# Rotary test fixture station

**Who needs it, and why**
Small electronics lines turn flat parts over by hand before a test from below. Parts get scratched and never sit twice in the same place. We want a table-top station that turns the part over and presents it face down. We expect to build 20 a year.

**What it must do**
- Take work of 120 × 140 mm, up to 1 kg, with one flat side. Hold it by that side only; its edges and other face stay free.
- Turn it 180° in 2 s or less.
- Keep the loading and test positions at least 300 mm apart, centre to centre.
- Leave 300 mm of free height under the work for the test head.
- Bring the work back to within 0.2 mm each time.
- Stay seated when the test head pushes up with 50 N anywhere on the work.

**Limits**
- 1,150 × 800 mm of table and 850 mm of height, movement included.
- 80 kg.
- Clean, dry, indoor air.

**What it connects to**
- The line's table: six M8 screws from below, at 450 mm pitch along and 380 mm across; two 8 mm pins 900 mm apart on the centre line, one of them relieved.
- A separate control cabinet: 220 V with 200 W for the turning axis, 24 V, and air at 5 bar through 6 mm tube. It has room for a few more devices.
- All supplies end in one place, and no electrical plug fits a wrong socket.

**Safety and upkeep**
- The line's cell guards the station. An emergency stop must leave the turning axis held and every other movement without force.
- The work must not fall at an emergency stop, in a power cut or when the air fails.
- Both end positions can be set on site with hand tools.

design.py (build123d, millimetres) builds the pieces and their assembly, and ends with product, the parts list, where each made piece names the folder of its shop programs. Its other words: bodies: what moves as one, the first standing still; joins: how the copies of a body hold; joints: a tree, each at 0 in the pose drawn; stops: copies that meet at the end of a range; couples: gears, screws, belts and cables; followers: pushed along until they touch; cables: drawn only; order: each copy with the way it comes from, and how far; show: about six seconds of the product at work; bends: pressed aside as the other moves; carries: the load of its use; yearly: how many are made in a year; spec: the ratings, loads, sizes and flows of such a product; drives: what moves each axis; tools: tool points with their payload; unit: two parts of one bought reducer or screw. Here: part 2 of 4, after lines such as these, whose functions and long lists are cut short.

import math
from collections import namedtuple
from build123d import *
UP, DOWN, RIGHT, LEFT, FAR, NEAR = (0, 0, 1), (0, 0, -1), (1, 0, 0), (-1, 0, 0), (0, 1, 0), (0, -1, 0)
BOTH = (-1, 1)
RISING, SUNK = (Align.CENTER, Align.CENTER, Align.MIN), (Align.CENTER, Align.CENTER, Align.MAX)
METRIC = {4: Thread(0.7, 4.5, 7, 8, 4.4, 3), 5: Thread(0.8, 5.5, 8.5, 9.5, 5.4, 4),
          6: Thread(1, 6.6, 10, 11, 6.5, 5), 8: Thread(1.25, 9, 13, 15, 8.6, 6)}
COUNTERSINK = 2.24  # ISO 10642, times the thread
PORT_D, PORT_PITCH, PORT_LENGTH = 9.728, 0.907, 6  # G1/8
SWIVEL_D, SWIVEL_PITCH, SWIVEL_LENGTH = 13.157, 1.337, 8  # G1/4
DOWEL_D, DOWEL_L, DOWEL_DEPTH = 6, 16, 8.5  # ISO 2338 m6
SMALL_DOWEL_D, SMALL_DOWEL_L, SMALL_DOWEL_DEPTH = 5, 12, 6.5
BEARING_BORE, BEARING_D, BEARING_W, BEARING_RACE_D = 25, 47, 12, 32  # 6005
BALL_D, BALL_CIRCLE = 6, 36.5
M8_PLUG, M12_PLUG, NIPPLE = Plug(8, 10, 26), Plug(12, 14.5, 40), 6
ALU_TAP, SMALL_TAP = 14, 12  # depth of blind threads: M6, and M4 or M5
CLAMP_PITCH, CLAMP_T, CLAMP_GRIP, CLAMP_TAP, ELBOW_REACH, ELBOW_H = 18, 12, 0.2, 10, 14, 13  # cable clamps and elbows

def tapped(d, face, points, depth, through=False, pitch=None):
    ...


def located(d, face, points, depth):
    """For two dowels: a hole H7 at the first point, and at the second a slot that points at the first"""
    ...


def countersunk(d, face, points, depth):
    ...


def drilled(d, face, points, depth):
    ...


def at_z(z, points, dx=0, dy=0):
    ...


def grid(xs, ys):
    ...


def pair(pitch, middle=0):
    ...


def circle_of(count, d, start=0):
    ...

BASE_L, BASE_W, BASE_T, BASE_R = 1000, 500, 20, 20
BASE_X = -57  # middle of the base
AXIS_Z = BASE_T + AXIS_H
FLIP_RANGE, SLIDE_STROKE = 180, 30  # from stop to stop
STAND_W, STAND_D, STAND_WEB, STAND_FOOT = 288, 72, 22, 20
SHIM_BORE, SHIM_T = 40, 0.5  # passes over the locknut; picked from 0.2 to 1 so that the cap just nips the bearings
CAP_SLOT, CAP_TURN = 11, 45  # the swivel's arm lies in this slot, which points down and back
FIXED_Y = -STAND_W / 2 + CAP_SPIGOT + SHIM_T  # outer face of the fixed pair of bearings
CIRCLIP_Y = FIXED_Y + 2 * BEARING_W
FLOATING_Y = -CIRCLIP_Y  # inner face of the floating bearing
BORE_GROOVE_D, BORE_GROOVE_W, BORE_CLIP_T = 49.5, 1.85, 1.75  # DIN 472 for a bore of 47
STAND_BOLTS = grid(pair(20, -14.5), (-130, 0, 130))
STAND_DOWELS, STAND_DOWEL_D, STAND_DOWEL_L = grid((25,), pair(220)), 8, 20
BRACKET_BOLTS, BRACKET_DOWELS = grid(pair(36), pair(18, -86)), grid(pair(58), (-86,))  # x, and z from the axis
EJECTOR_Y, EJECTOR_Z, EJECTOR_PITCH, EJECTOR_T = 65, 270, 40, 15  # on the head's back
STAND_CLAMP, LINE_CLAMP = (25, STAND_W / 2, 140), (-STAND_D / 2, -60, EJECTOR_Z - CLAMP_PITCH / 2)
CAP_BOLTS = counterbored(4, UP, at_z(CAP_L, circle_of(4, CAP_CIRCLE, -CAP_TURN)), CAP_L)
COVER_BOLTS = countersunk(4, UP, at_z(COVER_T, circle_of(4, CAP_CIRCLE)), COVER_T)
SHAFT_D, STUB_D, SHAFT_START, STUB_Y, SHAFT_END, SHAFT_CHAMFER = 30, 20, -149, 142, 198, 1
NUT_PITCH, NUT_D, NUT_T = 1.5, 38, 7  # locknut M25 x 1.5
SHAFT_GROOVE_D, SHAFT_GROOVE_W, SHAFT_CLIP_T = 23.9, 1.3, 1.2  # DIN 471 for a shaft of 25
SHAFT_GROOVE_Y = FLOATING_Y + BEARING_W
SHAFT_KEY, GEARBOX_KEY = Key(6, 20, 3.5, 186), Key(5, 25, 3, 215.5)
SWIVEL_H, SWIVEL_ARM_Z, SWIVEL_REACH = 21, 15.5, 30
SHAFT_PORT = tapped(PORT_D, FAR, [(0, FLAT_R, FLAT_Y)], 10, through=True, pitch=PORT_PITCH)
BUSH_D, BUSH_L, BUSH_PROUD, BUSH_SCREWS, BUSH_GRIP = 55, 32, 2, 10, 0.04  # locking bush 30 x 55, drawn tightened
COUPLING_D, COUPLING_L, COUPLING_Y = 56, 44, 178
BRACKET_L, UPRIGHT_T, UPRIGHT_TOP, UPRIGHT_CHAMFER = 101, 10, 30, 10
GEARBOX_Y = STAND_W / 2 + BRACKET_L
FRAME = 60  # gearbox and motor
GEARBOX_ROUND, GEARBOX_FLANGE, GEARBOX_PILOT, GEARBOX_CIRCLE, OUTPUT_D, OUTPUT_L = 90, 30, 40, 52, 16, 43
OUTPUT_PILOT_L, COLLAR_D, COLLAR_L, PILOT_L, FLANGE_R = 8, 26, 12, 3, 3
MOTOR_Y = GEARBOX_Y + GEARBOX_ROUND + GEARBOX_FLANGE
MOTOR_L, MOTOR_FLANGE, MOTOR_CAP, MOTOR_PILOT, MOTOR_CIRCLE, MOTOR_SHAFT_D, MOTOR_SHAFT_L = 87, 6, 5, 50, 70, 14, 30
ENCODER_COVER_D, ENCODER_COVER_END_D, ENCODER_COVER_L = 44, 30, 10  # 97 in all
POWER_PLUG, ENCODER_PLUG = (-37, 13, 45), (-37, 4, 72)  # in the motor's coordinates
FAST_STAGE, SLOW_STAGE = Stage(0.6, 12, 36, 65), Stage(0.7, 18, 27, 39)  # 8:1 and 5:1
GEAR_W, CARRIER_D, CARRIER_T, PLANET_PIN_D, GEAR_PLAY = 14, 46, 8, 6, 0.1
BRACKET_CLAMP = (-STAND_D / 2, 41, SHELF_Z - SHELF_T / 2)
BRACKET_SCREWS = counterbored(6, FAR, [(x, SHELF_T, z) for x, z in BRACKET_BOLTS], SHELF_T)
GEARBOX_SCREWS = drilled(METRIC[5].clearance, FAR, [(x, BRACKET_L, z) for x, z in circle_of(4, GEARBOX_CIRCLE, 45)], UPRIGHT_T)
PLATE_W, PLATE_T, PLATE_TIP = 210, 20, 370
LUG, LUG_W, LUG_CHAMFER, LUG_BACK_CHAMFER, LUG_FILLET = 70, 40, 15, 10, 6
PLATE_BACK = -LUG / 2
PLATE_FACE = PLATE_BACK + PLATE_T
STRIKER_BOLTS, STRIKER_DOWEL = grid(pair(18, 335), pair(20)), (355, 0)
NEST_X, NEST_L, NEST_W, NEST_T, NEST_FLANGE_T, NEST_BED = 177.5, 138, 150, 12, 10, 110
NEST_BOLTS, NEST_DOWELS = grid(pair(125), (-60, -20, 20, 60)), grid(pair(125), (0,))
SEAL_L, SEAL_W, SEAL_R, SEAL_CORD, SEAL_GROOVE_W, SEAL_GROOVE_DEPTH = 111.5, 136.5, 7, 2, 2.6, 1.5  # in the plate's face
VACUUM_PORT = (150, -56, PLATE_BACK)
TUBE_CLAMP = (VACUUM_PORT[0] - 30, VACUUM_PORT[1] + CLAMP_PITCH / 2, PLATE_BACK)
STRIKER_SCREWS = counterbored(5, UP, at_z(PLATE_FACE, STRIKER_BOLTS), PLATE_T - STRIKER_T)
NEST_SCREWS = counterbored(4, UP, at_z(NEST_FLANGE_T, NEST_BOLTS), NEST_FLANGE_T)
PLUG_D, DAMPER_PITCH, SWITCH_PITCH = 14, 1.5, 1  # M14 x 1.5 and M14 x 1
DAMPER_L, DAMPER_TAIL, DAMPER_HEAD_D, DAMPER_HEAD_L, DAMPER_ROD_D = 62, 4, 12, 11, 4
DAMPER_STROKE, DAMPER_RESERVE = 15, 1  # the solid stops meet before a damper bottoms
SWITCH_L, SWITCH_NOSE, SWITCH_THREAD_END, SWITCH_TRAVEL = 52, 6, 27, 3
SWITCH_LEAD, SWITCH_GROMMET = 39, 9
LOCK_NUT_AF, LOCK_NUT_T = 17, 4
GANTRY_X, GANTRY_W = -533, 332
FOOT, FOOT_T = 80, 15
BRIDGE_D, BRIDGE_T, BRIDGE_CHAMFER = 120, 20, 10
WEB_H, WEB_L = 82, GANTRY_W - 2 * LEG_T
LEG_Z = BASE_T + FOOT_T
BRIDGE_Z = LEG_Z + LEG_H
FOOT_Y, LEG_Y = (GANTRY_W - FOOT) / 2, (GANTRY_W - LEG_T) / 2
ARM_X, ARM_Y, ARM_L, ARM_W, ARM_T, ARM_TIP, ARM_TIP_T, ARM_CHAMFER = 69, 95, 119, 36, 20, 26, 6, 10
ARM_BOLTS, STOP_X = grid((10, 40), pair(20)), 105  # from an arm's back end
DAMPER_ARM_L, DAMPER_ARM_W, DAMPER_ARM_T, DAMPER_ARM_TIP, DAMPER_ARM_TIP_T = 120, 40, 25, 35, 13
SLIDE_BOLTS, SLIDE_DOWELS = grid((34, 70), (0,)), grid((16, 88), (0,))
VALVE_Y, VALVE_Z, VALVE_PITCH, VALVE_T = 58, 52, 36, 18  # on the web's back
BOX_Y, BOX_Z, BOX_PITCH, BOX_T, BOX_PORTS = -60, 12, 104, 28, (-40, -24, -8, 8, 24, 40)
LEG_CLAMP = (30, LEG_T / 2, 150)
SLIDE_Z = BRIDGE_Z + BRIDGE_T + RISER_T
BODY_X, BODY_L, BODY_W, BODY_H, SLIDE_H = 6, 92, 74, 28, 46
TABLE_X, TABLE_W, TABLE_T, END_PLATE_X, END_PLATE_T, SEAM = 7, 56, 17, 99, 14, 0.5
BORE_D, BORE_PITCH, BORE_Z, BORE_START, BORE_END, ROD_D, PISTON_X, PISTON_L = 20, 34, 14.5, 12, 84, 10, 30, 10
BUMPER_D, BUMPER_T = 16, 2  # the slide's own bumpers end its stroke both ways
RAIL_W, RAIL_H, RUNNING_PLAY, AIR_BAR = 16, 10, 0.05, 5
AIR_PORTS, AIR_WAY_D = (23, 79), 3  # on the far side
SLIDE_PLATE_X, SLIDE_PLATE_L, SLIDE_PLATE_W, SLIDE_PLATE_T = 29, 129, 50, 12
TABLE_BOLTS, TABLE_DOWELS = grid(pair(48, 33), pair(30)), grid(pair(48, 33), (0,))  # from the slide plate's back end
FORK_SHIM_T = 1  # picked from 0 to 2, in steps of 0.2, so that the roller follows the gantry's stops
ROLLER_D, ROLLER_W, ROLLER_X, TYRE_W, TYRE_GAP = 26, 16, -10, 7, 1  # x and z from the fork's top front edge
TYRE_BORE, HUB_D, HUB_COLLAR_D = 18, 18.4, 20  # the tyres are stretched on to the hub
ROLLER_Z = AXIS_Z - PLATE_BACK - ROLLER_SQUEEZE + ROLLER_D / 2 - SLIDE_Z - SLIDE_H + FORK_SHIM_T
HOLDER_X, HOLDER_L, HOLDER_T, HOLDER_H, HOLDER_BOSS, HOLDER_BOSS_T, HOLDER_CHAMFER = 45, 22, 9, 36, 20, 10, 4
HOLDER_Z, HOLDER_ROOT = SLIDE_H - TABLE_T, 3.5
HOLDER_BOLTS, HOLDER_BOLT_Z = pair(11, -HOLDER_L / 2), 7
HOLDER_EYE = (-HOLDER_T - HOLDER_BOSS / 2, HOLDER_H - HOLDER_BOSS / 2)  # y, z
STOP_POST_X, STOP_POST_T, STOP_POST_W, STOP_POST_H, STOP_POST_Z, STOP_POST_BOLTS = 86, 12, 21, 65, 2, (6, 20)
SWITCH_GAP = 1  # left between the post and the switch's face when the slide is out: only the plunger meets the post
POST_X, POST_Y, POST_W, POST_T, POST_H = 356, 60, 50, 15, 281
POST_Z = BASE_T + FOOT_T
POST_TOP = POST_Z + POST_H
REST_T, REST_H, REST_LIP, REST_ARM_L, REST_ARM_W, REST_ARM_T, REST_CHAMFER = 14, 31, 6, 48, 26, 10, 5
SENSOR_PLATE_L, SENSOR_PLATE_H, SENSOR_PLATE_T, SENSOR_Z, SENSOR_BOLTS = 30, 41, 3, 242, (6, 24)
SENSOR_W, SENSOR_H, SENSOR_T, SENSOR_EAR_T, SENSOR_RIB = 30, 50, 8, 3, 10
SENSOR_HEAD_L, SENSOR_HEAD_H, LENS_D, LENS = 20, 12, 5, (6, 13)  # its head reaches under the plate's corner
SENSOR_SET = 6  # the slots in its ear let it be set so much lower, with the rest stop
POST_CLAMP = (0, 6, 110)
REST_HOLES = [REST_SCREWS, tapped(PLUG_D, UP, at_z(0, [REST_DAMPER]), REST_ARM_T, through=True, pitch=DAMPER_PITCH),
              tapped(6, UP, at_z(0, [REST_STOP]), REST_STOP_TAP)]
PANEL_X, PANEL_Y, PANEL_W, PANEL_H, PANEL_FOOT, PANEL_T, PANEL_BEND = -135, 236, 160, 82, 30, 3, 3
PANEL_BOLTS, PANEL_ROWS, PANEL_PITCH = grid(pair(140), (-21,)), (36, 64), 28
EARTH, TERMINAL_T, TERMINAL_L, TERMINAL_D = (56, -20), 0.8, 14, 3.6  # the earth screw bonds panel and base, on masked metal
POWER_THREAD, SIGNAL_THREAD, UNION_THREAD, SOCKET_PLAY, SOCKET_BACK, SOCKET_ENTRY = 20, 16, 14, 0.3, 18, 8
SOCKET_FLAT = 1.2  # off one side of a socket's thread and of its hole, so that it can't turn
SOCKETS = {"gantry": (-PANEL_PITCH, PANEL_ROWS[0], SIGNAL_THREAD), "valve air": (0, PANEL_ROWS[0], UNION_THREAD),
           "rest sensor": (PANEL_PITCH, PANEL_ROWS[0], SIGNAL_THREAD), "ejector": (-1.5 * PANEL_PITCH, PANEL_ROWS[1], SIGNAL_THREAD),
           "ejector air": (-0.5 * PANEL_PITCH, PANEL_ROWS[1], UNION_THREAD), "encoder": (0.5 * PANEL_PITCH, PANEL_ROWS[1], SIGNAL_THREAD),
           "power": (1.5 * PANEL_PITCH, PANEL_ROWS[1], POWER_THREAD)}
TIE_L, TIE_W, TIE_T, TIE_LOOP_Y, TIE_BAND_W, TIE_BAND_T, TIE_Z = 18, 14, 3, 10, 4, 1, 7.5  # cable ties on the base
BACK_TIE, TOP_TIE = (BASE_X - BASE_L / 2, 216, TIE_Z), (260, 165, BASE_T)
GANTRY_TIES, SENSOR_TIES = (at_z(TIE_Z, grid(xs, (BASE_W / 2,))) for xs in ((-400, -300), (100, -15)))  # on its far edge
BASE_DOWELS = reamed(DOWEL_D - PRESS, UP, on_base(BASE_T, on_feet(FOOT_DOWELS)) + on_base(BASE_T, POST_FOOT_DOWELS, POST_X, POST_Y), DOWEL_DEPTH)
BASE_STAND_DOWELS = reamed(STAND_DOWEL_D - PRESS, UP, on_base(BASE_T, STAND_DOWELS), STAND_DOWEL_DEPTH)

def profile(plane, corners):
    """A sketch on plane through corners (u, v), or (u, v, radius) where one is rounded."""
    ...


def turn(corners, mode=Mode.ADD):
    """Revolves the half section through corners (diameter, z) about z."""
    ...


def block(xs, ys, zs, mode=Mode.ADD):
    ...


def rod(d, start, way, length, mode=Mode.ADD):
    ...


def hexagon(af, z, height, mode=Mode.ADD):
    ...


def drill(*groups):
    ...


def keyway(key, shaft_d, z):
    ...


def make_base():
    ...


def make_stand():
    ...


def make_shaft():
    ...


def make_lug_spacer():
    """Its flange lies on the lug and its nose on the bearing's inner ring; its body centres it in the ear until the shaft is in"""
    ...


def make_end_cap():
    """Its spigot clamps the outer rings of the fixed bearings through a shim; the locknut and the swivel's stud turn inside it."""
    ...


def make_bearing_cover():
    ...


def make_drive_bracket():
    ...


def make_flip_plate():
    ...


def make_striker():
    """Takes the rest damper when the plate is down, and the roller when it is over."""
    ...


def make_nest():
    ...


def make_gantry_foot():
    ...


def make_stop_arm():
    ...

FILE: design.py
def make_damper_bracket():
    """Hooks round the post's corner; its arm holds the rest damper, its back the rest stop."""
    side, front, c = -POST_W / 2, REST_ARM_W - REST_T, REST_CHAMFER
    tip = side - REST_ARM_L
    with BuildPart() as bracket:
        plan = profile(Plane.XY, [(-REST_T, -side), (-REST_T, tip + c), (c - REST_T, tip), (front - c, tip), (front, tip + c),
                                  (front, side), (0, side), (0, -side)])
        extrude(plan, REST_H, dir=DOWN)
        block((-REST_T, front), (tip, side - REST_LIP), (-REST_H, -REST_ARM_T), Mode.SUBTRACT)
        drill(*REST_HOLES)
    return bracket.part


def make_sensor_plate():
    with BuildPart() as plate:
        with BuildSketch():
            RectangleRounded(SENSOR_PLATE_L, SENSOR_PLATE_H, 1, align=(Align.MIN, Align.MIN))
            with Locations(*grid((POST_T / 2,), SENSOR_BOLTS)):
                Circle(METRIC[4].clearance / 2, mode=Mode.SUBTRACT)
        extrude(amount=SENSOR_PLATE_T)
    return plate.part


def make_connector_panel():
    """All leads and tubes end here"""
    with BuildPart() as panel:
        angle = profile(Plane.YZ, [(-PANEL_FOOT, 0), (0, 0, PANEL_BEND + PANEL_T), (0, PANEL_H), (-PANEL_T, PANEL_H),
                                   (-PANEL_T, PANEL_T, PANEL_BEND), (-PANEL_FOOT, PANEL_T)])
        extrude(angle, PANEL_W / 2, both=True)
        drill(drilled(METRIC[5].clearance, UP, at_z(PANEL_T, PANEL_BOLTS), PANEL_T), drilled(METRIC[4].clearance, UP, at_z(PANEL_T, [EARTH]), PANEL_T))
        for x, z, d in SOCKETS.values():
            with BuildSketch(Plane.XZ):
                with Locations((x, z)):
                    Circle((d + SOCKET_PLAY) / 2)
                with Locations((x + (d + SOCKET_PLAY) / 2 - SOCKET_FLAT, z)):
                    Rectangle(d, d, align=(Align.MIN, Align.CENTER), mode=Mode.SUBTRACT)
            extrude(amount=PANEL_T, mode=Mode.SUBTRACT)
    return panel.part


# ================================================================ bought pieces
def make_screw(d, length):
    size = METRIC[d]
    with BuildPart() as screw:
        turn([(0, -length), (0.8 * d, -length), (d, 0.1 * d - length), (d, 0), (size.head, 0), (size.head, 0.9 * d), (size.head - 0.2 * d, d), (0, d)])
        hexagon(size.key, 0.45 * d, d, Mode.SUBTRACT)
    return screw.part


def make_countersunk_screw(d, length):
    with BuildPart() as screw:
        turn([(0, -length), (0.8 * d, -length), (d, 0.1 * d - length), (d, -(COUNTERSINK - 1) * d / 2), (COUNTERSINK * d, 0), (0, 0)])
        hexagon(2.5, -0.45 * d, d, Mode.SUBTRACT)
    return screw.part


def make_hexagon_bolt(d, length, af, head):
    with BuildPart() as bolt:
        turn([(0, -length), (0.8 * d, -length), (d, 0.1 * d - length), (d, 0), (0, 0)])
        hexagon(af, 0, head)
    return bolt.part


def make_nut(d, af, height):
    with BuildPart() as nut:
        hexagon(af, 0, height)
        turn([(d, 0), (af, 0), (1.2 * af, 0.05 * af), (1.2 * af, height - 0.05 * af), (af, height), (d, height)], Mode.INTERSECT)
    return nut.part


def make_dowel(d, length):
    with BuildPart() as dowel:
        Cylinder(d / 2, length, align=RISING)
        chamfer(dowel.edges().filter_by(GeomType.CIRCLE), 0.1 * d)
    return dowel.part


def make_ring(bore, d, width, z=0):
    with BuildPart() as ring:
        turn([(bore, z), (d, z), (d, z + width), (bore, z + width)])
    return ring.part


def ball_track(play, mode):
    with Locations((0, 0, BEARING_W / 2)):
        Torus(BALL_CIRCLE / 2, BALL_D / 2 + play, mode=mode)


def make_bearing_inner_ring():
    with BuildPart() as ring:
        add(make_ring(BEARING_BORE, BEARING_RACE_D, BEARING_W))
        ball_track(0.02, Mode.SUBTRACT)
    return ring.part


def make_bearing_outer_ring():
    """With its seals, and its balls drawn as one ring"""
    with BuildPart() as ring:
        add(make_ring(BEARING_RACE_D + 0.5, BEARING_D, BEARING_W))
        ball_track(0, Mode.ADD)
    return ring.part


def make_circlip(bore, d, thickness, gap):
    with BuildPart() as clip:
        add(make_ring(bore, d, thickness))
        block((0, d), pair(gap), (0, thickness), Mode.SUBTRACT)
    return clip.part


def make_locknut():
    with BuildPart() as nut:
        turn([(BEARING_BORE, 0), (BEARING_RACE_D - 1, 0), (NUT_D, 2), (NUT_D, NUT_T), (BEARING_BORE, NUT_T)])
        with PolarLocations(NUT_D / 2, 4):
            Box(4, 5, NUT_T, align=RISING, mode=Mode.SUBTRACT)
    return nut.part


def make_key(key):
    with BuildPart() as part:
        with BuildSketch(Plane((0, 0, 0), x_dir=UP, z_dir=RIGHT)):
            SlotOverall(key.length, key.w)
        extrude(amount=key.w)
    return part.part


def make_locking_bush():
    """z = 0 at the lug's inner face. Its screws draw two taper rings together, which grip shaft and lug; all are drawn as one"""
    screw, bore, outside = METRIC[5], SHAFT_D - BUSH_GRIP, BUSH_D + BUSH_GRIP
    with BuildPart() as bush:
        turn([(bore, BUSH_PROUD - BUSH_L), (outside, BUSH_PROUD - BUSH_L), (outside, BUSH_PROUD), (BUSH_D - 3, BUSH_PROUD), (BUSH_D - 3, 0),
              (BUSH_D - 4, 0), (BUSH_D - 4, BUSH_PROUD), (bore, BUSH_PROUD)])
        with BuildSketch(Plane.XY.offset(BUSH_PROUD)):
            with PolarLocations((SHAFT_D + BUSH_D - 3) / 4, BUSH_SCREWS):
                Circle(screw.head / 2)
                RegularPolygon(screw.key / 2, 6, major_radius=False, mode=Mode.SUBTRACT)
        extrude(amount=5)
    return bush.part


def make_coupling():
    """Two slit steel hubs, each with a keyway and a clamp screw, and a flexing member between them; all are drawn as one"""
    middle = COUPLING_L / 2
    with BuildPart() as coupling:
        turn([(STUB_D, 0), (COUPLING_D, 0), (COUPLING_D, COUPLING_L), (OUTPUT_D, COUPLING_L), (OUTPUT_D, middle), (STUB_D, middle)])
        for key, bore, zs in ((SHAFT_KEY, STUB_D, (0, middle)), (GEARBOX_KEY, OUTPUT_D, (middle, COUPLING_L))):
            block((0, bore / 2 + key.w - key.depth + 0.3), pair(key.w), zs, Mode.SUBTRACT)
        for z in (8, COUPLING_L - 8):
            with Locations(Location((0, 0, z), (0, 0, 135))):
                Box(COUPLING_D, 1.5, 16, align=(Align.MIN, Align.CENTER, Align.CENTER), mode=Mode.SUBTRACT)
                with Locations(Plane((18, 6, 0), z_dir=FAR)):
                    Cylinder(METRIC[6].counterbore / 2, COUPLING_D, align=RISING, mode=Mode.SUBTRACT)
                    Cylinder(METRIC[6].head / 2, 6, align=RISING)
                    Cylinder(3, 12, align=SUNK)
    return coupling.part


def pitch_d(stage, teeth):
    return stage.module * teeth


def ratio(stage):
    return 2 + 2 * stage.planet / stage.sun


def planet_centres(stage):
    return circle_of(3, pitch_d(stage, stage.sun + stage.planet))


GEARBOX_L = GEARBOX_ROUND + GEARBOX_FLANGE
RING_D = pitch_d(SLOW_STAGE, SLOW_STAGE.sun + 2 * SLOW_STAGE.planet)
OUTPUT_BEARING, OUTPUT_BEARING_Z, INPUT_BEARING, INPUT_BEARING_Z = (17, 35, 10), (2, 18), (20, 37, 9), 84  # 6003, 6904
GEARBOX_HOLES = [tapped(5, DOWN, at_z(0, circle_of(4, GEARBOX_CIRCLE, 45)), SMALL_TAP), tapped(5, UP, at_z(GEARBOX_L, circle_of(4, MOTOR_CIRCLE, 45)), SMALL_TAP)]
CLAMP_SCREW = (11, 4, GEARBOX_L - 12)  # draws the input hub shut on the motor's shaft
INPUT_CLAMP_HOLE = tapped(4, FAR, [(CLAMP_SCREW[0], -0.5, CLAMP_SCREW[2])], 14, through=True)


def make_gearbox_housing():
    """Its bore is the ring gear of both stages; gears are drawn at their pitch circles"""
    front, back = SLOW_STAGE.z - CARRIER_T - 2, FAST_STAGE.z + GEAR_W + 3
    with BuildPart() as housing:
        Cylinder(FRAME / 2, GEARBOX_ROUND, align=RISING)
        Cylinder(GEARBOX_PILOT / 2, OUTPUT_PILOT_L, align=SUNK)
        Cylinder(COLLAR_D / 2, COLLAR_L, align=SUNK)
        with BuildSketch(Plane.XY.offset(GEARBOX_ROUND)):
            RectangleRounded(FRAME, FRAME, FLANGE_R)
        extrude(amount=GEARBOX_FLANGE)
        lip, seat, recess = OUTPUT_BEARING[0] + 0.2, OUTPUT_BEARING_Z[0], GEARBOX_L - PILOT_L - 0.5
        turn([(0, -COLLAR_L), (lip, -COLLAR_L), (lip, seat), (OUTPUT_BEARING[1], seat), (OUTPUT_BEARING[1], front), (RING_D, front), (RING_D, back),
              (INPUT_BEARING[1], back), (INPUT_BEARING[1], recess), (MOTOR_PILOT, recess), (MOTOR_PILOT, GEARBOX_L), (0, GEARBOX_L)], Mode.SUBTRACT)
        rod(8, CLAMP_SCREW, FAR, FRAME, Mode.SUBTRACT)  # a key reaches the input clamp from below
        drill(*GEARBOX_HOLES)
    return housing.part


def carrier(stage):
    with Locations((0, 0, stage.z - 1)):
        Cylinder(CARRIER_D / 2, CARRIER_T, align=SUNK)
    with Locations(*at_z(stage.z - 1, planet_centres(stage))):
        Cylinder((PLANET_PIN_D - RUNNING_PLAY) / 2, GEAR_W + 2, align=RISING)
    for z in (stage.z - 1, stage.z + GEAR_W + GEAR_PLAY):  # thrust washers
        with Locations(*at_z(z, planet_centres(stage))):
            Cylinder(PLANET_PIN_D / 2 + 2, 1 - GEAR_PLAY, align=RISING)


def make_gearbox_output():
    with BuildPart() as output:
        turn([(0, -OUTPUT_L), (OUTPUT_D - 1, -OUTPUT_L), (OUTPUT_D, 0.5 - OUTPUT_L), (OUTPUT_D, -COLLAR_L - 1), (OUTPUT_BEARING[0], -COLLAR_L - 1),
              (OUTPUT_BEARING[0], SLOW_STAGE.z - CARRIER_T), (0, SLOW_STAGE.z - CARRIER_T)])
        carrier(SLOW_STAGE)
        keyway(GEARBOX_KEY, OUTPUT_D, GEARBOX_KEY.y - GEARBOX_Y)
    return output.part


def make_gearbox_carrier():
    with BuildPart() as part:
        rod(pitch_d(SLOW_STAGE, SLOW_STAGE.sun), (0, 0, SLOW_STAGE.z - 0.8), UP, FAST_STAGE.z - SLOW_STAGE.z - 1)
        carrier(FAST_STAGE)
    return part.part


def make_gearbox_input():
    sun, hub, clamp = pitch_d(FAST_STAGE, FAST_STAGE.sun), INPUT_BEARING[0], 32
    with BuildPart() as part:
        turn([(0, FAST_STAGE.z - 0.8), (sun, FAST_STAGE.z - 0.8), (sun, INPUT_BEARING_Z - 2), (hub, INPUT_BEARING_Z - 2), (hub, GEARBOX_L - 18), (clamp, GEARBOX_L - 18),
              (clamp, GEARBOX_L - 6), (MOTOR_SHAFT_D, GEARBOX_L - 6), (MOTOR_SHAFT_D, GEARBOX_L - MOTOR_SHAFT_L - 1), (0, GEARBOX_L - MOTOR_SHAFT_L - 1)])
        block((0, clamp), pair(1), (GEARBOX_L - 24, GEARBOX_L), Mode.SUBTRACT)
        block((CLAMP_SCREW[0] - 4, clamp), (CLAMP_SCREW[1], clamp), (GEARBOX_L - 18, GEARBOX_L), Mode.SUBTRACT)
        rod(METRIC[4].clearance, CLAMP_SCREW, NEAR, CLAMP_SCREW[1], Mode.SUBTRACT)
        drill(INPUT_CLAMP_HOLE)
    return part.part


def make_planet(stage):
    return make_ring(PLANET_PIN_D, pitch_d(stage, stage.planet) - 2 * GEAR_PLAY, GEAR_W, stage.z)


MOTOR_ROOM_D, ROTOR_D, STATOR_Z, STATOR_L, BRAKE_Z, BRAKE_L = 54, 28, 16, 26, 49, 21
ENCODER_D, ENCODER_Z, ENCODER_ROOM = 34, 85, 7
FRONT_BEARING, REAR_BEARING, REAR_BEARING_Z = (15, 32, 9), (10, 26, 8), 72  # 6002, 6000
MOTOR_SCREWS = drilled(METRIC[5].clearance, UP, at_z(MOTOR_FLANGE, circle_of(4, MOTOR_CIRCLE, 45)), MOTOR_FLANGE)


def make_motor_case():
    half, flat, rib, valley = FRAME / 2, 16, 19, 22.5
    corner = [(half, flat), (half - 3, rib), (valley, rib), (rib, valley), (rib, half - 3), (flat, half)]
    section = [p for sx, sy in ((1, 1), (-1, 1), (-1, -1), (1, -1)) for p in [(sx * x, sy * y) for x, y in corner][::sx * sy]]
    with BuildPart() as case:
        with BuildSketch():
            RectangleRounded(FRAME, FRAME, FLANGE_R)
        extrude(amount=MOTOR_FLANGE)
        Cylinder(MOTOR_PILOT / 2, PILOT_L, align=SUNK)
        extrude(profile(Plane.XY, section), MOTOR_L - MOTOR_CAP - 0.5, dir=UP)
        rod(FRAME - 3, (0, 0, 0), UP, MOTOR_L - 2)
        extrude(profile(Plane.XY.offset(MOTOR_L - MOTOR_CAP), section), MOTOR_CAP, dir=UP)
        chamfer(case.edges().group_by(Axis.Z)[-1], 1)
        turn([(0, MOTOR_L), (ENCODER_COVER_D, MOTOR_L), (ENCODER_COVER_END_D, MOTOR_L + ENCODER_COVER_L), (0, MOTOR_L + ENCODER_COVER_L)])
        lip, wall, room = FRONT_BEARING[0] + 0.2, REAR_BEARING_Z + REAR_BEARING[2], MOTOR_ROOM_D
        turn([(0, -PILOT_L), (lip, -PILOT_L), (lip, 0), (FRONT_BEARING[1], 0), (FRONT_BEARING[1], FRONT_BEARING[2]), (room, FRONT_BEARING[2]),
              (room, REAR_BEARING_Z), (REAR_BEARING[1], REAR_BEARING_Z), (REAR_BEARING[1], wall), (ENCODER_D, wall), (ENCODER_D, ENCODER_Z + ENCODER_ROOM),
              (0, ENCODER_Z + ENCODER_ROOM)], Mode.SUBTRACT)
        for x, y, z in (POWER_PLUG, ENCODER_PLUG):  # angled plugs on the back
            block((x - 5, -half), pair(9, y), (z, z + 9))
        drill(MOTOR_SCREWS)
    return case.part


def make_motor_stator():
    """Laminations with twelve slots, and the end turns of the winding."""
    with BuildPart() as stator:
        add(make_ring(ROTOR_D + 1, MOTOR_ROOM_D, STATOR_L, STATOR_Z))
        with Locations((0, 0, STATOR_Z - 5)):
            with PolarLocations(20.5, 12):
                Box(9, 7.5, STATOR_L + 10, align=RISING)
    return stator.part


def make_motor_rotor():
    with BuildPart() as rotor:
        turn([(0, -MOTOR_SHAFT_L), (MOTOR_SHAFT_D - 1, -MOTOR_SHAFT_L), (MOTOR_SHAFT_D, 0.5 - MOTOR_SHAFT_L), (MOTOR_SHAFT_D, -PILOT_L), (FRONT_BEARING[0], -PILOT_L),
              (FRONT_BEARING[0], STATOR_Z), (ROTOR_D, STATOR_Z), (ROTOR_D, STATOR_Z + STATOR_L), (REAR_BEARING[0], STATOR_Z + STATOR_L),
              (REAR_BEARING[0], ENCODER_Z + 1), (0, ENCODER_Z + 1)])
        rod(42, (0, 0, BRAKE_Z + 3.2), UP, 1.6)  # brake disc
        rod(ENCODER_D - 2, (0, 0, ENCODER_Z), UP, 1)  # encoder disc
    return rotor.part


def make_motor_brake():
    """Springs press the armature on the disc; the coil lifts it. All are drawn as one"""
    with BuildPart() as brake:
        add(make_ring(14, MOTOR_ROOM_D, BRAKE_L, BRAKE_Z))
        rod(44, (0, 0, BRAKE_Z + 3), UP, 2, Mode.SUBTRACT)
    return brake.part


def make_encoder_board():
    with BuildPart() as board:
        rod(ENCODER_D, (0, 0, ENCODER_Z + 3), UP, 1.6)
        block((9, 16), pair(7), (ENCODER_Z + 1.6, ENCODER_Z + 3))
        block(pair(10, -6), pair(10), (ENCODER_Z + 4.6, ENCODER_Z + 6))
    return board.part


# The slide is sold with one locating hole and one slot, both under its body and in its table
SLIDE_BODY_HOLES = [
    tapped(6, DOWN, at_z(0, SLIDE_BOLTS), ALU_TAP), located(DOWEL_D, DOWN, at_z(0, SLIDE_DOWELS), DOWEL_DEPTH),
    tapped(5, NEAR, [(STOP_POST_X + STOP_POST_T / 2, -BODY_W / 2, STOP_POST_Z + z) for z in STOP_POST_BOLTS], SMALL_TAP),
    tapped(PORT_D, FAR, [(x, BODY_W / 2, BORE_Z) for x in AIR_PORTS], PORT_LENGTH + 1.5, through=True, pitch=PORT_PITCH)]
TABLE_HOLES = [
    tapped(5, UP, at_z(SLIDE_H, TABLE_BOLTS, SLIDE_PLATE_X), SMALL_TAP),
    located(SMALL_DOWEL_D, UP, at_z(SLIDE_H, TABLE_DOWELS, SLIDE_PLATE_X), SMALL_DOWEL_DEPTH),
    tapped(4, NEAR, [(HOLDER_X + x, -TABLE_W / 2, HOLDER_Z + HOLDER_BOLT_Z) for x in HOLDER_BOLTS], 9)]
REED_X, REED_L, REED_W, REED_Z = 24, 22, 4, 24.5
BUMPERS_X = (PISTON_X - BUMPER_T, PISTON_X + PISTON_L + SLIDE_STROKE)


def make_slide_body():
    with BuildPart() as body:
        block((BODY_X, BODY_X + BODY_L), pair(BODY_W), (0, BODY_H))
        chamfer(body.edges().filter_by(Axis.Z), 1)
        for y in pair(BORE_PITCH):
            rod(BORE_D, (BORE_START, y, BORE_Z), RIGHT, BORE_END - BORE_START, Mode.SUBTRACT)
        for x in AIR_PORTS:
            rod(AIR_WAY_D, (x, BODY_W / 2, BORE_Z), NEAR, (BODY_W + BORE_PITCH) / 2, Mode.SUBTRACT)
        for y in pair(BORE_PITCH):  # each bore's closure and gland carry the bumpers
            rod(BUMPER_D, (BORE_START, y, BORE_Z), RIGHT, BUMPERS_X[0] - BORE_START)
            rod(BUMPER_D, (BORE_END, y, BORE_Z), LEFT, BORE_END - BUMPERS_X[1] - BUMPER_T)
            rod(ROD_D, (BUMPERS_X[1], y, BORE_Z), RIGHT, BODY_L, Mode.SUBTRACT)
        rod(PORT_D, (AIR_PORTS[0], -BODY_W / 2, BORE_Z), FAR, 3, Mode.SUBTRACT)  # spare port, plugged
        rod(5, (AIR_PORTS[0], -BODY_W / 2, BORE_Z), FAR, 6, Mode.SUBTRACT)
        block((BODY_X, BODY_X + BODY_L), (BODY_W / 2 - REED_W, BODY_W / 2), pair(REED_W, REED_Z), Mode.SUBTRACT)
        drill(*SLIDE_BODY_HOLES)
    return body.part


def rail_section(play):
    """The guide rail, with a vee along each side."""
    w, low, top = RAIL_W / 2 + play, BODY_H, BODY_H + RAIL_H + play
    side = [(w, low), (w, low + 3), (w - 2, low + 5), (w, low + 7), (w, top)]
    return profile(Plane.YZ.offset(BODY_X), side + [(-y, z) for y, z in side[::-1]])


def make_slide_rail():
    with BuildPart() as rail:
        extrude(rail_section(0), BODY_L, dir=RIGHT)
    return rail.part


def make_slide_table():
    with BuildPart() as table:
        block((TABLE_X, END_PLATE_X), pair(TABLE_W), (SLIDE_H - TABLE_T, SLIDE_H))
        extrude(rail_section(RUNNING_PLAY), END_PLATE_X - BODY_X, dir=RIGHT, mode=Mode.SUBTRACT)
        block((END_PLATE_X, END_PLATE_X + END_PLATE_T), pair(TABLE_W), (3, SLIDE_H))
        for y in pair(TABLE_W):  # seams of the end plate
            block((END_PLATE_X - SEAM, END_PLATE_X), pair(2 * SEAM, y), (0, SLIDE_H), Mode.SUBTRACT)
        for y in pair(RAIL_W + 4):  # seams of the guide's end cover
            block((TABLE_X, SLIDE_PLATE_X), pair(SEAM, y), pair(2 * SEAM, SLIDE_H), Mode.SUBTRACT)
        drill(*TABLE_HOLES)
    return table.part


def make_slide_piston():
    with BuildPart() as piston:
        rod(BORE_D - RUNNING_PLAY, (0, 0, 0), RIGHT, PISTON_L)
        rod(ROD_D - RUNNING_PLAY, (0, 0, 0), RIGHT, END_PLATE_X - PISTON_X)
    return piston.part


def make_reed_switch():
    with BuildPart() as reed:
        Box(REED_L, REED_W, REED_W, align=(Align.MIN, Align.MAX, Align.CENTER))
    return reed.part


DAMPER_ROD_L, DAMPER_GLAND, DAMPER_BORE = 22, 6, 9


def make_damper():
    """z = 0 at the body's top; an oil chamber inside."""
    floor, gland = DAMPER_GLAND + DAMPER_STROKE + DAMPER_RESERVE + 4, DAMPER_ROD_D + RUNNING_PLAY
    with BuildPart() as damper:
        turn([(0, -DAMPER_L), (PLUG_D - 3, -DAMPER_L), (PLUG_D - 3, DAMPER_TAIL - DAMPER_L), (PLUG_D, DAMPER_TAIL - DAMPER_L), (PLUG_D, -1), (PLUG_D - 2, 0),
              (gland, 0), (gland, -DAMPER_GLAND), (DAMPER_BORE, -DAMPER_GLAND), (DAMPER_BORE, -floor), (0, -floor)])
    return damper.part

def make_damper_plunger():
    """z = 0 at the top of its cap."""
    piston = DAMPER_HEAD_L + DAMPER_ROD_L
    with BuildPart() as plunger:
        turn([(0, 0), (DAMPER_HEAD_D - 4, 0), (DAMPER_HEAD_D, -1.5), (DAMPER_HEAD_D, -DAMPER_HEAD_L), (DAMPER_ROD_D, -DAMPER_HEAD_L), (DAMPER_ROD_D, -piston),
              (DAMPER_BORE - RUNNING_PLAY, -piston), (DAMPER_BORE - RUNNING_PLAY, -piston - 4), (0, -piston - 4)])
    return plunger.part


def make_stop_switch():
    """z = 0 at the hardened stop face; the plunger stands out of it until the stop is met."""
    neck, knob, floor = SWITCH_THREAD_END + 3, SWITCH_THREAD_END + 9, 10 + SWITCH_TRAVEL + 0.5
    with BuildPart() as switch:
        turn([(4, 0), (7, 0), (7, -SWITCH_NOSE), (PLUG_D - 1, -SWITCH_NOSE), (PLUG_D, -SWITCH_NOSE - 0.5), (PLUG_D, -SWITCH_THREAD_END), (12, -SWITCH_THREAD_END),
              (12, -neck), (PLUG_D, -neck), (PLUG_D, -knob), (15, -knob), (15, 1 - SWITCH_L), (13, -SWITCH_L), (0, -SWITCH_L), (0, -floor), (6, -floor), (6, -8), (4, -8)])
        rod(4.5, (0, 0, -SWITCH_LEAD), LEFT, SWITCH_GROMMET)
    return switch.part


def make_switch_plunger():
    d = 4 - RUNNING_PLAY
    with BuildPart() as plunger:
        turn([(0, SWITCH_TRAVEL), (d, SWITCH_TRAVEL), (d, -8), (5.8, -8), (5.8, -10), (0, -10)])
        fillet(plunger.edges().filter_by(GeomType.CIRCLE).sort_by(Axis.Z)[-1], 1.6)
    return plunger.part


def make_rest_sensor():
    """Looks up at the plate's tip; origin as the sensor plate's outer face."""
    back = SENSOR_PLATE_L - SENSOR_T
    with BuildPart() as sensor:
        block((0, SENSOR_PLATE_L), (0, SENSOR_EAR_T), (0, SENSOR_H))
        block((back, SENSOR_PLATE_L), (0, SENSOR_W), (0, SENSOR_H))
        block((back - SENSOR_RIB, back), pair(14, SENSOR_W / 2 + 1), (0, SENSOR_H))
        block((back - SENSOR_HEAD_L, back), pair(14, SENSOR_W / 2 + 1), (SENSOR_H - SENSOR_HEAD_H, SENSOR_H))
        rod(LENS_D, (*LENS, SENSOR_H), DOWN, 0.5, Mode.SUBTRACT)
        for y in (11.5, 18.5):
            block((back - SENSOR_RIB, back - 4), (y, y + 2), (0, SENSOR_H), Mode.SUBTRACT)
        with BuildSketch(Plane.XY.offset(SENSOR_H)):  # boss round the two trimmers
            with Locations((back - 2, 9)):
                Circle(6)
                with GridLocations(0, 5, 1, 2):
                    Circle(1.5, mode=Mode.SUBTRACT)
        extrude(amount=1)
        with BuildSketch(Plane.YZ.offset(SENSOR_PLATE_L)):
            with Locations(*grid(pair(19, SENSOR_W / 2), pair(23, SENSOR_H / 2))):
                SlotOverall(20, 4.5, rotation=90)
        extrude(amount=-3, mode=Mode.SUBTRACT)
        for z in (12, 24, 36):
            block((SENSOR_PLATE_L - 0.4, SENSOR_PLATE_L), pair(11, SENSOR_W / 2), (z, z + 0.6), Mode.SUBTRACT)
        with BuildSketch(Plane.XZ):
            with Locations(*[(POST_T / 2, z + SENSOR_SET / 2) for z in SENSOR_BOLTS]):
                SlotCenterToCenter(SENSOR_SET, METRIC[4].clearance, rotation=90)
        extrude(amount=-SENSOR_EAR_T, mode=Mode.SUBTRACT)
    return sensor.part


def make_elbow():
    """G1/8 stud along -z; the tube of 6 leaves along -x."""
    with BuildPart() as elbow:
        Cylinder(PORT_D / 2, PORT_LENGTH, align=SUNK)
        hexagon(13, 0, 5)
        rod(11, (0, 0, 5), UP, ELBOW_H + 1)
        rod(10.5, (0, 0, ELBOW_H), LEFT, ELBOW_REACH)
        rod(4, (0, 0, -PORT_LENGTH), UP, PORT_LENGTH + ELBOW_H + 2, Mode.SUBTRACT)
        rod(3.8, (0, 0, ELBOW_H), LEFT, ELBOW_REACH, Mode.SUBTRACT)
    return elbow.part


SWIVEL_HEX, SWIVEL_SPINDLE, SWIVEL_RIM = 6, 8, 11


def make_swivel_stud():
    """G1/4 stud along -z; its rim runs in the elbow's sealed bearing"""
    with BuildPart() as stud:
        turn([(0, -SWIVEL_LENGTH), (SWIVEL_D, -SWIVEL_LENGTH), (SWIVEL_D, 0), (SWIVEL_SPINDLE, 0), (SWIVEL_SPINDLE, SWIVEL_HEX + 3),
              (SWIVEL_RIM, SWIVEL_HEX + 3), (SWIVEL_RIM, SWIVEL_HEX + 6), (0, SWIVEL_HEX + 6)])
        hexagon(17, 0, SWIVEL_HEX)
        Hole(2)
    return stud.part


def make_swivel_elbow():
    """The tube of 6 leaves along -x."""
    spindle, rim, low, high = SWIVEL_SPINDLE + RUNNING_PLAY, SWIVEL_RIM + RUNNING_PLAY, SWIVEL_HEX + 3 - RUNNING_PLAY / 2, SWIVEL_HEX + 6 + RUNNING_PLAY / 2
    with BuildPart() as elbow:
        rod(16, (0, 0, SWIVEL_H), DOWN, SWIVEL_H - SWIVEL_HEX - 0.5)
        rod(CAP_SLOT - 0.2, (0, 0, SWIVEL_ARM_Z), LEFT, SWIVEL_REACH)
        turn([(0, 0), (spindle, 0), (spindle, low), (rim, low), (rim, high), (4, high), (4, SWIVEL_ARM_Z + 2), (0, SWIVEL_ARM_Z + 2)], Mode.SUBTRACT)
        rod(3.8, (0, 0, SWIVEL_ARM_Z), LEFT, SWIVEL_REACH, Mode.SUBTRACT)
    return elbow.part


def make_nest_seal():
    with BuildPart() as seal:
        with BuildSketch() as path:
            RectangleRounded(SEAL_L, SEAL_W, SEAL_R)
        with BuildSketch(Plane.XZ) as cord:
            with Locations((SEAL_L / 2, 0)):
                Circle(SEAL_CORD / 2)
        sweep(cord.sketch, path.sketch.wire())
    return seal.part


def sockets(plug, face, points):
    return tapped(plug.thread, face, points, NIPPLE + 1, through=True, pitch=1)


def add_sockets(*groups):
    for holes in groups:
        for point in holes.points:
            rod(holes.d + 3, point, -Vector(holes.face), NIPPLE)
    drill(*groups)


VALVE_L, VALVE_H, COIL_L, COIL_H, BOX_H, EJECTOR_L, EJECTOR_H = 56, 28, 28, 24, 24, 80, 28
VALVE_PORTS, VALVE_PORT_X, BOX_L, BOX_PORT_X, BOX_TRUNK_Z = pair(16), -11, BOX_PITCH + 14, -10, -4
GLAND_D, GLAND_H, COIL_GROMMET_D = 11, 20, 5
COIL_LEADS = [(BOX_PORT_X, y, COIL_H / 2 + NIPPLE) for y in pair(COIL_L / 2, -(VALVE_L + COIL_L) / 2)]
BOX_GLANDS = [(BOX_PORT_X, y, BOX_H / 2 + GLAND_H) for y in BOX_PORTS]
TRUNK_SOCKET = sockets(M12_PLUG, FAR, [(BOX_PORT_X, BOX_L / 2 + NIPPLE, BOX_TRUNK_Z)])
EJECTOR_SOCKET = sockets(M8_PLUG, FAR, [(-EJECTOR_T / 2, EJECTOR_L / 2 + NIPPLE, -EJECTOR_H / 4)])


def make_valve():
    """Lies on the web's back: working ports on top, supply between two silencers below, both coils toward -y, each with its lead moulded in on top."""
    x = VALVE_PORT_X
    with BuildPart() as valve:
        block((-VALVE_T, 0), pair(VALVE_L), pair(VALVE_H))
        block((1 - VALVE_T, -1), (-VALVE_L / 2 - COIL_L, -VALVE_L / 2), pair(COIL_H))
        for point in COIL_LEADS:
            rod(COIL_GROMMET_D, point, DOWN, NIPPLE)
        for y in VALVE_PORTS:
            rod(11, (x, y, VALVE_H / 2), UP, NIPPLE)
        for y in (-15, 0, 15):
            rod(11, (x, y, -VALVE_H / 2), DOWN, NIPPLE)
        drill(drilled(METRIC[4].clearance, LEFT, [(-VALVE_T, y, 0) for y in pair(VALVE_PITCH)], VALVE_T))
    return valve.part


def make_terminal_box():
    """Closed; each lead goes through its gland on top to numbered terminals. All are drawn as one"""
    with BuildPart() as box:
        block((-BOX_T, 0), pair(BOX_L), pair(BOX_H))
        for point in BOX_GLANDS:
            rod(GLAND_D, point, DOWN, GLAND_H)
        add_sockets(TRUNK_SOCKET)
        drill(drilled(METRIC[4].clearance, LEFT, [(-BOX_T, y, 0) for y in pair(BOX_PITCH)], BOX_T))
    return box.part


def make_ejector():
    """Vacuum port toward -y; air, and under it the socket, toward +y."""
    with BuildPart() as ejector:
        block((-EJECTOR_T, 0), pair(EJECTOR_L), pair(EJECTOR_H))
        rod(11, (-EJECTOR_T / 2, -EJECTOR_L / 2, 0), NEAR, NIPPLE)
        rod(11, (-EJECTOR_T / 2, EJECTOR_L / 2, EJECTOR_H / 4), FAR, NIPPLE)
        add_sockets(EJECTOR_SOCKET)
        drill(drilled(METRIC[4].clearance, LEFT, [(-EJECTOR_T, y, 0) for y in pair(EJECTOR_PITCH)], EJECTOR_T))
    return ejector.part


def make_plug(plug):
    """z = 0 at its socket's mouth. Keyed insert, coupling screw and moulded body are drawn as one"""
    nut = plug.length / 3
    with BuildPart() as part:
        turn([(0, 1 - NIPPLE), (plug.thread, 1 - NIPPLE), (plug.thread, 0), (plug.d, 0), (plug.d, nut), (plug.d - 1, nut), (plug.d - 1, 2 * nut),
              (plug.d - 4, plug.length), (0, plug.length)])
    return part.part


def make_socket(d, fit, lead_d, key_angle=0, key_w=1.5):
    """Panel socket, or bulkhead plug of an air coupling: flange on z = 0, thread with one flat through the panel toward -z, where its lead or tube goes in.
    fit is the socket's bore, or the air plug's diameter."""
    with BuildPart() as socket:
        Cylinder(d / 2, SOCKET_BACK, align=SUNK)
        block((d / 2 - SOCKET_FLAT, d), pair(d), (-SOCKET_BACK, 0), Mode.SUBTRACT)
        hexagon(d + 3, 0, 4)
        rod(lead_d, (0, 0, -SOCKET_BACK), UP, SOCKET_ENTRY, Mode.SUBTRACT)
        if d == UNION_THREAD:  # the coupling's balls catch in the groove
            turn([(0, 4), (fit, 4), (fit, 10), (fit - 2, 11), (fit - 2, 13), (fit, 14), (fit, 18), (fit - 2, 20), (0, 20)])
            Hole(2)
        else:
            add(make_ring(fit, d - 3, 9, 4))
            with PolarLocations(fit / 2 - 0.25, 1, key_angle):
                Box(1.5, key_w, 13, align=RISING)
    return socket.part


def make_cable_tie(d, count):
    """A screwed mount with its tie, which binds so many leads of this diameter side by side along x."""
    with BuildPart() as tie:
        end = TIE_LOOP_Y + TIE_BAND_W / 2
        block(pair(TIE_W), (end - TIE_L, end), (0, TIE_T))
        with BuildSketch(Plane.XZ.offset(-TIE_LOOP_Y)):
            with Locations((0, TIE_T + d / 2)):
                for size, mode in ((2 * TIE_BAND_T, Mode.ADD), (0, Mode.SUBTRACT)):
                    RectangleRounded(count * d + size - CLAMP_GRIP, d + size, 0.45 * (d + size), mode=mode)
        extrude(amount=TIE_BAND_W / 2, both=True)
        drill(countersunk(4, UP, [(0, 0, TIE_T)], TIE_T))
    return tie.part


def make_cable_clamp(leads, eye=CLAMP_T / 2):
    """Grips a lead of these diameters on each side of its screw (0: none). Its two halves are drawn as one"""
    ends = [side * (CLAMP_PITCH * bool(d) + CLAMP_T) / 2 for side, d in zip(BOTH, leads)]
    with BuildPart() as clamp:
        block(ends, pair(CLAMP_T), (0, eye + CLAMP_T / 2))
        for x, d in zip(pair(CLAMP_PITCH), leads):
            if d:
                rod(d - CLAMP_GRIP, (x, -CLAMP_T / 2, eye), FAR, CLAMP_T, Mode.SUBTRACT)
        Hole(METRIC[4].clearance / 2)
    return clamp.part


def make_earth_lug():
    """Ring terminal; the wire leaves toward -y."""
    with BuildPart() as lug:
        Cylinder(4, TERMINAL_T, align=RISING)
        block(pair(TERMINAL_D - 1), (0, -TERMINAL_L / 2), (0, TERMINAL_T))
        rod(TERMINAL_D, (0, -TERMINAL_L, TERMINAL_D / 2), FAR, 8)
        Hole(METRIC[4].clearance / 2)
    return lug.part


# ================================================================ places
def facing(point, way, x_dir=None):
    return Plane(point, x_dir=x_dir, z_dir=way).location


def on_axis(y, way=FAR):
    return facing((0, y, AXIS_Z), way, RIGHT)


def heads(place, holes):
    """Where the screws of these holes bear."""
    sunk = METRIC[holes.d].counterbore_depth if holes.kind == "counterbored" else 0
    return [place * facing(point, holes.face) * Pos(0, 0, -sunk) for point in holes.points]


def pins(place, face, points, length):
    """Dowels that stand half out of a face."""
    return [place * facing(point, face) * Pos(0, 0, -length / 2) for point in points]


def plugged(place, holes):
    return [place * facing(point, holes.face) for point in holes.points]


def spot(place, point=(0, 0, 0)):
    return tuple((place * Pos(point)).position)


FLIPPED_FACE = AXIS_Z - PLATE_FACE  # the plate's face when it lies on the gantry's stops
RESTING_BACK = AXIS_Z + PLATE_BACK
DAMPER_SET = DAMPER_HEAD_L + DAMPER_RESERVE  # a damper's body ends so far short of the plate
BASE_AT, STAND_AT, PLATE_AT = Pos(BASE_X, 0, 0), Pos(0, 0, BASE_T), Pos(0, 0, AXIS_Z)
CAP_AT, COVER_AT, BRACKET_AT = on_axis(-STAND_W / 2, NEAR) * Rot(0, 0, CAP_TURN), on_axis(STAND_W / 2), Pos(0, STAND_W / 2, AXIS_Z)
GEARBOX_AT, MOTOR_AT, NEST_AT = on_axis(GEARBOX_Y), on_axis(MOTOR_Y), PLATE_AT * Pos(NEST_X, 0, PLATE_FACE)
FEET_AT = [Location((GANTRY_X + FOOT / 2, side * FOOT_Y, BASE_T), (0, 0, 90 - 90 * side)) for side in BOTH]
LEGS_AT = {side: Pos(GANTRY_X, side * LEG_Y, LEG_Z) for side in BOTH}
WEB_AT, BRIDGE_AT = Pos(GANTRY_X, 0, BRIDGE_Z - WEB_H), Pos(GANTRY_X, 0, BRIDGE_Z)
DAMPER_ARM_AT, RISER_AT, SLIDE_AT = BRIDGE_AT * Pos(ARM_X, 0, -DAMPER_ARM_T), BRIDGE_AT * Pos(0, 0, BRIDGE_T), Pos(GANTRY_X, 0, SLIDE_Z)
SLIDE_PLATE_AT = SLIDE_AT * Pos(SLIDE_PLATE_X, 0, SLIDE_H)
FORK_AT = SLIDE_PLATE_AT * Pos(SLIDE_PLATE_L, 0, -FORK_SHIM_T)
ROLLER_AT = FORK_AT * facing((ROLLER_X, 0, ROLLER_Z), FAR, RIGHT)
HOLDER_AT, STOP_POST_AT = SLIDE_AT * Pos(HOLDER_X, -TABLE_W / 2, HOLDER_Z), SLIDE_AT * Pos(STOP_POST_X, -BODY_W / 2, STOP_POST_Z)
STOPS_X = GANTRY_X + ARM_X + STOP_X
SWITCHES_AT = [*[Pos(STOPS_X, y, FLIPPED_FACE) for y in pair(2 * ARM_Y)],
               HOLDER_AT * facing((STOP_POST_X - SWITCH_GAP - SLIDE_STROKE - HOLDER_X, *HOLDER_EYE), RIGHT, NEAR)]
POST_FOOT_AT, POST_AT, REST_AT = (Pos(POST_X, POST_Y, z) for z in (BASE_T, POST_Z, POST_TOP))
DAMPERS_AT = [Pos(*STRIKER_DOWEL, RESTING_BACK - DAMPER_SET), Pos(STOPS_X, 0, FLIPPED_FACE - DAMPER_SET)]
SENSOR_AT = POST_AT * Pos(0, POST_W / 2 + SENSOR_PLATE_T, SENSOR_Z)
VALVE_AT, BOX_AT = WEB_AT * Pos(0, VALVE_Y, VALVE_Z), WEB_AT * Pos(0, BOX_Y, BOX_Z)
EJECTOR_AT, PANEL_AT = STAND_AT * Pos(-STAND_D / 2, EJECTOR_Y, EJECTOR_Z), Pos(PANEL_X, PANEL_Y, BASE_T)
NEST_ELBOW_AT, SHAFT_ELBOW_AT = PLATE_AT * facing(VACUUM_PORT, DOWN, RIGHT), on_axis(0) * facing(SHAFT_PORT.points[0], FAR, LEFT)
SWIVEL_AT, LINE_CLAMP_AT = on_axis(SHAFT_START, NEAR) * Rot(0, 0, CAP_TURN), STAND_AT * facing(LINE_CLAMP, LEFT, DOWN)
EJECTOR_PLUG_AT, = plugged(EJECTOR_AT, EJECTOR_SOCKET)
TRUNK_PLUG_AT, = plugged(BOX_AT, TRUNK_SOCKET)
THROTTLES_AT = [SLIDE_AT * facing((x, BODY_W / 2, BORE_Z), FAR, RIGHT) for x in AIR_PORTS]
CLAMPS_AT = [BRACKET_AT * facing(BRACKET_CLAMP, LEFT, FAR), STAND_AT * facing(STAND_CLAMP, FAR, RIGHT), LEGS_AT[1] * facing(LEG_CLAMP, FAR, RIGHT),
             POST_AT * facing(POST_CLAMP, LEFT, FAR)]
TUBE_CLAMP_AT, EARTH_AT = PLATE_AT * facing(TUBE_CLAMP, DOWN, FAR), PANEL_AT * Pos(*EARTH, PANEL_T)
GANTRY_TIES_AT = [facing(BACK_TIE, LEFT, UP), *[facing(point, FAR, UP) for point in GANTRY_TIES]]
SENSOR_TIES_AT = [Pos(TOP_TIE) * Rot(0, 0, 45), *[facing(point, FAR, UP) for point in SENSOR_TIES]]
POWER_D, LEAD_D, TUBE_D, SENSOR_D, SWITCH_D, EARTH_D = 7, 6, 6, 4, 3, 2.5  # leads and tubes
SOCKETS_AT = {name: PANEL_AT * facing((x, 0, z), FAR, RIGHT) for name, (x, z, d) in SOCKETS.items()}
UNIONS = [SOCKETS_AT["valve air"], SOCKETS_AT["ejector air"]]
BEHIND_PANEL = Pos(0, 0, -PANEL_T - LOCK_NUT_T)
BEARINGS_AT = [on_axis(y) for y in (FIXED_Y + BEARING_W, FIXED_Y, FLOATING_Y)]

if __name__ == "__main__":
    m4x12, m4x16, m4x20, m4x25, m4x35 = (make_screw(4, length) for length in (12, 16, 20, 25, 35))
    m5x12, m5x16, m5x20, m5x25 = (make_screw(5, length) for length in (12, 16, 20, 25))
    m6x16, m6x20, m6x25, m6x30, m8x35 = *(make_screw(6, length) for length in (16, 20, 25, 30)), make_screw(8, 35)
    dowel, small_dowel, stand_dowel = make_dowel(DOWEL_D, DOWEL_L), make_dowel(SMALL_DOWEL_D, SMALL_DOWEL_L), make_dowel(STAND_DOWEL_D, STAND_DOWEL_L)
    inner_ring, outer_ring = make_bearing_inner_ring(), make_bearing_outer_ring()
    lock_nut, signal_nut = make_nut(PLUG_D, LOCK_NUT_AF, LOCK_NUT_T), make_nut(SIGNAL_THREAD, SIGNAL_THREAD + 3, LOCK_NUT_T)
    foot, stop_arm, spacer, bush, elbow = make_gantry_foot(), make_stop_arm(), make_lug_spacer(), make_locking_bush(), make_elbow()
    damper, damper_plunger, switch, switch_plunger = make_damper(), make_damper_plunger(), make_stop_switch(), make_switch_plunger()
    slow_planet, fast_planet, output_bearing, piston = make_planet(SLOW_STAGE), make_planet(FAST_STAGE), make_ring(*OUTPUT_BEARING), make_slide_piston()
    tyre, bumper = make_ring(TYRE_BORE, ROLLER_D, TYRE_W), make_ring(ROD_D, BUMPER_D, BUMPER_T)
    cover_screw, tie_screw = make_countersunk_screw(4, 16), make_countersunk_screw(4, 10)
    gantry_tie, sensor_tie = make_cable_tie(LEAD_D, 2), make_cable_tie(SENSOR_D, 1)
    assembly = Compound(children=[
        BASE_AT * make_base(),  # Base-1
        STAND_AT * make_stand(),  # Stand-1
        *[p * stand_dowel for p in pins(BASE_AT, UP, BASE_STAND_DOWELS.points, STAND_DOWEL_L)],  # Stand dowel
        *[p * dowel for p in pins(BASE_AT, UP, BASE_DOWELS.points, DOWEL_L)],  # Base dowel
        *[STAND_AT * Pos(x, y, STAND_FOOT) * m8x35 for x, y in STAND_BOLTS],  # Stand screw

        on_axis(0) * make_shaft(),  # Shaft-1
        *[p * inner_ring for p in BEARINGS_AT],  # Bearing inner ring
        *[p * outer_ring for p in BEARINGS_AT],  # Bearing outer ring
        on_axis(CIRCLIP_Y) * make_circlip(41, BORE_GROOVE_D, BORE_CLIP_T, 12),  # Bore circlip-1
        on_axis(SHAFT_GROOVE_Y) * make_circlip(SHAFT_GROOVE_D, 30, SHAFT_CLIP_T, 3),  # Shaft circlip-1
        on_axis(FIXED_Y, NEAR) * make_locknut(),  # Locknut-1
        on_axis(FIXED_Y, NEAR) * make_ring(SHIM_BORE, BEARING_D - 0.1, SHIM_T),  # Bearing shim-1
        SWIVEL_AT * make_swivel_stud(),  # Swivel stud-1
        SWIVEL_AT * make_swivel_elbow(),  # Swivel elbow-1
        CAP_AT * make_end_cap(),  # End cap-1
        *[p * m4x35 for p in heads(CAP_AT, CAP_BOLTS)],  # Cap screw
        COVER_AT * make_bearing_cover(),  # Bearing cover-1
        *[p * cover_screw for p in heads(COVER_AT, COVER_BOLTS)],  # Cover screw

        PLATE_AT * make_flip_plate(),  # Flip plate-1
        *[on_axis(side * (PLATE_W / 2 - LUG_W), (0, -side, 0)) * bush for side in BOTH],  # Locking bush
        *[on_axis(side * PLATE_W / 2, (0, side, 0)) * spacer for side in BOTH],  # Lug spacer
        PLATE_AT * Pos(PLATE_TIP, 0, PLATE_BACK) * make_striker(),  # Striker-1
        PLATE_AT * Pos(*STRIKER_DOWEL, PLATE_FACE - DOWEL_L) * dowel,  # Striker dowel-1
        *[p * m5x12 for p in heads(PLATE_AT, STRIKER_SCREWS)],  # Striker screw
        NEST_AT * make_nest(),  # Nest-1
        NEST_AT * Pos(0, 0, -SEAL_GROOVE_DEPTH / 2) * make_nest_seal(),  # Nest seal-1
        *[p * small_dowel for p in pins(NEST_AT, UP, at_z(0, NEST_DOWELS), SMALL_DOWEL_L)],  # Nest dowel
        *[p * m4x12 for p in heads(NEST_AT, NEST_SCREWS)],  # Nest screw
        *[p * elbow for p in (NEST_ELBOW_AT, SHAFT_ELBOW_AT)],  # Vacuum elbow
        TUBE_CLAMP_AT * make_cable_clamp((TUBE_D, 0), ELBOW_H),  # Tube clamp-1
        TUBE_CLAMP_AT * Pos(0, 0, ELBOW_H + CLAMP_T / 2) * m4x25,  # Tube clamp screw-1

        BRACKET_AT * make_drive_bracket(),  # Drive bracket-1
        *[p * dowel for p in pins(BRACKET_AT, FAR, [(x, 0, z) for x, z in BRACKET_DOWELS], DOWEL_L)],  # Bracket dowel
        *[p * m6x16 for p in heads(BRACKET_AT, BRACKET_SCREWS)],  # Bracket screw
        on_axis(COUPLING_Y) * make_coupling(),  # Coupling-1
        on_axis(SHAFT_KEY.y) * Pos(STUB_D / 2 - SHAFT_KEY.depth, 0, 0) * make_key(SHAFT_KEY),  # Shaft key-1
        on_axis(GEARBOX_KEY.y) * Pos(OUTPUT_D / 2 - GEARBOX_KEY.depth, 0, 0) * make_key(GEARBOX_KEY),  # Gearbox key-1
        GEARBOX_AT * make_gearbox_housing(),  # Gearbox housing-1
        GEARBOX_AT * make_gearbox_output(),  # Gearbox output-1
        GEARBOX_AT * make_gearbox_carrier(),  # Gearbox carrier-1
        GEARBOX_AT * make_gearbox_input(),  # Gearbox input-1
        GEARBOX_AT * facing(CLAMP_SCREW, FAR) * m4x12,  # Input clamp screw-1
        *[GEARBOX_AT * Pos(x, y) * slow_planet for x, y in planet_centres(SLOW_STAGE)],  # Slow planet
        *[GEARBOX_AT * Pos(x, y) * fast_planet for x, y in planet_centres(FAST_STAGE)],  # Fast planet
        *[GEARBOX_AT * Pos(0, 0, z) * output_bearing for z in OUTPUT_BEARING_Z],  # Gearbox output bearing
        GEARBOX_AT * make_ring(*INPUT_BEARING, INPUT_BEARING_Z),  # Gearbox input bearing-1
        *[BRACKET_AT * facing((x, y - UPRIGHT_T, z), NEAR) * m5x20 for x, y, z in GEARBOX_SCREWS.points],  # Gearbox screw
        MOTOR_AT * make_motor_case(),  # Motor case-1
